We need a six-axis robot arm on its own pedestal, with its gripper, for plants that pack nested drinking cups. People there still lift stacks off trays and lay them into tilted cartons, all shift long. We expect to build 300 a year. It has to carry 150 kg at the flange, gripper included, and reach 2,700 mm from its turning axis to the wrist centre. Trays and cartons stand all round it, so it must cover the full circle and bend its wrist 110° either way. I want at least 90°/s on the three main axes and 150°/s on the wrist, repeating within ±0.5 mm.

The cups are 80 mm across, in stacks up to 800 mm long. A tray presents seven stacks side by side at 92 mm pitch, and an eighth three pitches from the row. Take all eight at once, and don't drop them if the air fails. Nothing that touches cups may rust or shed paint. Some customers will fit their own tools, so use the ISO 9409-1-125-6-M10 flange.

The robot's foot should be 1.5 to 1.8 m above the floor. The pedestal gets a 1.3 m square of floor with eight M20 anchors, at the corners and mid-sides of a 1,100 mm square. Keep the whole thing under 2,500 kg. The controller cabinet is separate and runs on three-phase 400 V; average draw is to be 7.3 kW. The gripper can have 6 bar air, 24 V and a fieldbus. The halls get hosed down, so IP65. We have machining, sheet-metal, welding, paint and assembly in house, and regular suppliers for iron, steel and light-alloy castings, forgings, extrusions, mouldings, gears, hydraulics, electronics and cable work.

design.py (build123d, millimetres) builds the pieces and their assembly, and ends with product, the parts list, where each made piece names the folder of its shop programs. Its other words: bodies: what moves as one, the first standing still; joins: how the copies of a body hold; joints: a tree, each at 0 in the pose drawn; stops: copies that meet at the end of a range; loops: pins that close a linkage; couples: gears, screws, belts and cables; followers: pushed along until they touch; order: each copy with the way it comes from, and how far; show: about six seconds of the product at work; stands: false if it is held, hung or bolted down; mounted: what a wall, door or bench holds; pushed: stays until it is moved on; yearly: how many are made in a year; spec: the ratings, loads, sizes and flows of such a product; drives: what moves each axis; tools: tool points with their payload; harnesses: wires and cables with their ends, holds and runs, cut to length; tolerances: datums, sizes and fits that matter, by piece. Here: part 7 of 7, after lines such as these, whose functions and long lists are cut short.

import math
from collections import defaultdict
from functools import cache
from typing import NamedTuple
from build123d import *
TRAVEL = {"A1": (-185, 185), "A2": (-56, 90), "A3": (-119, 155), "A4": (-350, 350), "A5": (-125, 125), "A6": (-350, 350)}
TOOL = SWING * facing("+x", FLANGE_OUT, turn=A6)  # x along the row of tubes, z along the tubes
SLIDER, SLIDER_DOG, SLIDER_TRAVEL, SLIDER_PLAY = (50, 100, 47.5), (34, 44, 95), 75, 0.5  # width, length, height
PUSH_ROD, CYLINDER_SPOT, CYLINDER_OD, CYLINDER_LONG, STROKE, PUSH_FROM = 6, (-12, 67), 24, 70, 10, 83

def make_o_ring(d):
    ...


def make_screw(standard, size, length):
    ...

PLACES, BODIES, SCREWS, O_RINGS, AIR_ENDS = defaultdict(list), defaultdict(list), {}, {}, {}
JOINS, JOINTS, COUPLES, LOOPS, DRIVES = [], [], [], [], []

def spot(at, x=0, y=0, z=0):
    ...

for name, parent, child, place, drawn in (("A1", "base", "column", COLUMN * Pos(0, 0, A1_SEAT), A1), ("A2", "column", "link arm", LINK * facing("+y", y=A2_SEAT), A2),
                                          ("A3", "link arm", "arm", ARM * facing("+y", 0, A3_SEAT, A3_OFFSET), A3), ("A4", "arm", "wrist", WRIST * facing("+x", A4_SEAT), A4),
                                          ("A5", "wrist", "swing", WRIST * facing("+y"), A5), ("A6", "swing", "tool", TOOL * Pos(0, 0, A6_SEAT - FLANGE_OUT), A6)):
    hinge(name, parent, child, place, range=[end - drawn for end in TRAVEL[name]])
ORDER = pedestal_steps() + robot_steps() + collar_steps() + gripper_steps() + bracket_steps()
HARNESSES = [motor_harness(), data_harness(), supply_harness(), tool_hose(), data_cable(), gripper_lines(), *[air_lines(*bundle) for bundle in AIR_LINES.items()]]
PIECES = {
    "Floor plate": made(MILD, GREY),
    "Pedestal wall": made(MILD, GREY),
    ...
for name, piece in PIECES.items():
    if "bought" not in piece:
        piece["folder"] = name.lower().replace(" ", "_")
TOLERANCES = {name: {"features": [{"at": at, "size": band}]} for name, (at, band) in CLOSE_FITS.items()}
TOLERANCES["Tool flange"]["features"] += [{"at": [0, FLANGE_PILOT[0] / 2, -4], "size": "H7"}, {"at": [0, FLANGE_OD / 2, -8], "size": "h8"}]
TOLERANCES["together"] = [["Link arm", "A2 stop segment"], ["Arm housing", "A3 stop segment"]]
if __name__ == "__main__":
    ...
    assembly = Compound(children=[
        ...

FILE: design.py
        *[at * make_screw(*SCREWS["Holder screw"]) for at in PLACES["Holder screw"]],  # Holder screw
        *[at * make_screw(*SCREWS["Set screw, thread lock"]) for at in PLACES["Set screw, thread lock"]],  # Set screw, thread lock
        *[at * make_screw(*SCREWS["Rail screw"]) for at in PLACES["Rail screw"]],  # Rail screw
        *[at * make_screw(*SCREWS["Flange screw"]) for at in PLACES["Flange screw"]],  # Flange screw
        *[at * make_screw(*SCREWS["Frame screw"]) for at in PLACES["Frame screw"]],  # Frame screw
        *[at * make_screw(*SCREWS["Rib screw, thread lock"]) for at in PLACES["Rib screw, thread lock"]],  # Rib screw, thread lock
        *[at * make_screw(*SCREWS["Neck screw"]) for at in PLACES["Neck screw"]],  # Neck screw
        *[at * make_screw(*SCREWS["Box screw"]) for at in PLACES["Box screw"]],  # Box screw
        *[at * make_screw(*SCREWS["Terminal screw"]) for at in PLACES["Terminal screw"]],  # Terminal screw
        *[at * make_screw(*SCREWS["Lid screw"]) for at in PLACES["Lid screw"]],  # Lid screw
        *[at * make_screw(*SCREWS["Block screw"]) for at in PLACES["Block screw"]],  # Block screw
        *[at * make_screw(*SCREWS["Pinch screw"]) for at in PLACES["Pinch screw"]],  # Pinch screw
        *[at * make_screw(*SCREWS["Socket screw"]) for at in PLACES["Socket screw"]],  # Socket screw
        *[at * make_screw(*SCREWS["Board screw"]) for at in PLACES["Board screw"]],  # Board screw
        *[at * make_screw(*SCREWS["Plug screw"]) for at in PLACES["Plug screw"]],  # Plug screw
        *[at * make_screw(*SCREWS["Brush housing screw"]) for at in PLACES["Brush housing screw"]],  # Brush housing screw
        *[at * make_screw(*SCREWS["Hub cover screw"]) for at in PLACES["Hub cover screw"]],  # Hub cover screw
        *[at * make_screw(*SCREWS["Collar screw"]) for at in PLACES["Collar screw"]],  # Collar screw
        *[at * make_screw(*SCREWS["Torque arm screw, thread lock"]) for at in PLACES["Torque arm screw, thread lock"]],  # Torque arm screw, thread lock
        *[at * make_screw(*SCREWS["Rod socket screw"]) for at in PLACES["Rod socket screw"]],  # Rod socket screw
        *[at * make_screw(*SCREWS["Brace screw"]) for at in PLACES["Brace screw"]],  # Brace screw
        *[at * make_o_ring(O_RINGS["A1 carrier O-ring"]) for at in PLACES["A1 carrier O-ring"]],  # A1 carrier O-ring
        *[at * make_o_ring(O_RINGS["A2 carrier O-ring"]) for at in PLACES["A2 carrier O-ring"]],  # A2 carrier O-ring
        *[at * make_o_ring(O_RINGS["A3 carrier O-ring"]) for at in PLACES["A3 carrier O-ring"]],  # A3 carrier O-ring
        *[at * make_o_ring(O_RINGS["Steady O-ring"]) for at in PLACES["Steady O-ring"]],  # Steady O-ring
        *[at * make_o_ring(O_RINGS["Cartridge O-ring"]) for at in PLACES["Cartridge O-ring"]],  # Cartridge O-ring
        *[at * make_o_ring(O_RINGS["Wrist carrier O-ring"]) for at in PLACES["Wrist carrier O-ring"]],  # Wrist carrier O-ring
        *[at * make_o_ring(O_RINGS["A6 carrier O-ring"]) for at in PLACES["A6 carrier O-ring"]],  # A6 carrier O-ring
        *[at * make_o_ring(O_RINGS["Barrel O-ring"]) for at in PLACES["Barrel O-ring"]],  # Barrel O-ring
        *[at * make_o_ring(O_RINGS["Piston O-ring"]) for at in PLACES["Piston O-ring"]],  # Piston O-ring
    ])

product = {
    "name": "Six-axis cup palletizing industrial robot arm",
    "yearly": 300,
    "pieces": PIECES, "bodies": BODIES, "joins": JOINS, "joints": JOINTS, "couples": COUPLES, "loops": LOOPS, "drives": DRIVES, "order": ORDER, "harnesses": HARNESSES,
    "followers": [{"joint": "A1 stop", "between": ["Stop slider-1", "A1 stop pin-1"], "pushed": True}],
    "stops": [{"joint": "A1 stop", "at": hand * SLIDER_TRAVEL, "between": [f"Buffer pad-{k}", "Base frame-1"]} for k, hand in enumerate((-1, 1), 1)],
    "tools": [{"on": "Tool flange-1", "at": spot(TOOL), "payload_kg": 150}],  # the rated 150 kg include the gripper that is drawn
    "tolerances": TOLERANCES,
    "stands": False, "mounted": ["Floor plate-1"],  # on the site's eight M20 anchors
    "show": [
        {"move": {"A1": -115, "A2": 15, "A3": -35, "A4": -11, "A5": -15, "A6": 26, **{f"push rod {k}": STROKE for k in range(1, 9)}}, "seconds": 1.6},
        {"move": {"A2": 40, "A3": -48, "A5": -27}, "seconds": 0.8},
        {"move": {f"push rod {k}": 0 for k in range(1, 9)}, "seconds": 0.3},
        {"move": {"A2": 12, "A3": -30, "A5": -10}, "seconds": 0.7},
        {"move": {"A1": 25, "A2": 48, "A3": -20, "A4": 20, "A5": -28, "A6": -45}, "seconds": 1.7},
        {"move": {f"push rod {k}": STROKE for k in range(1, 9)}, "seconds": 0.3},
        {"move": {**{axis: 0 for axis in TRAVEL}, **{f"push rod {k}": 0 for k in range(1, 9)}}, "seconds": 1}],
    "spec": {"grams": 2_150_000, "volts": 400, "watts": 7300, "ip": 65},  # the flanges of the motors and the wrist are bedded in anaerobic sealant
}
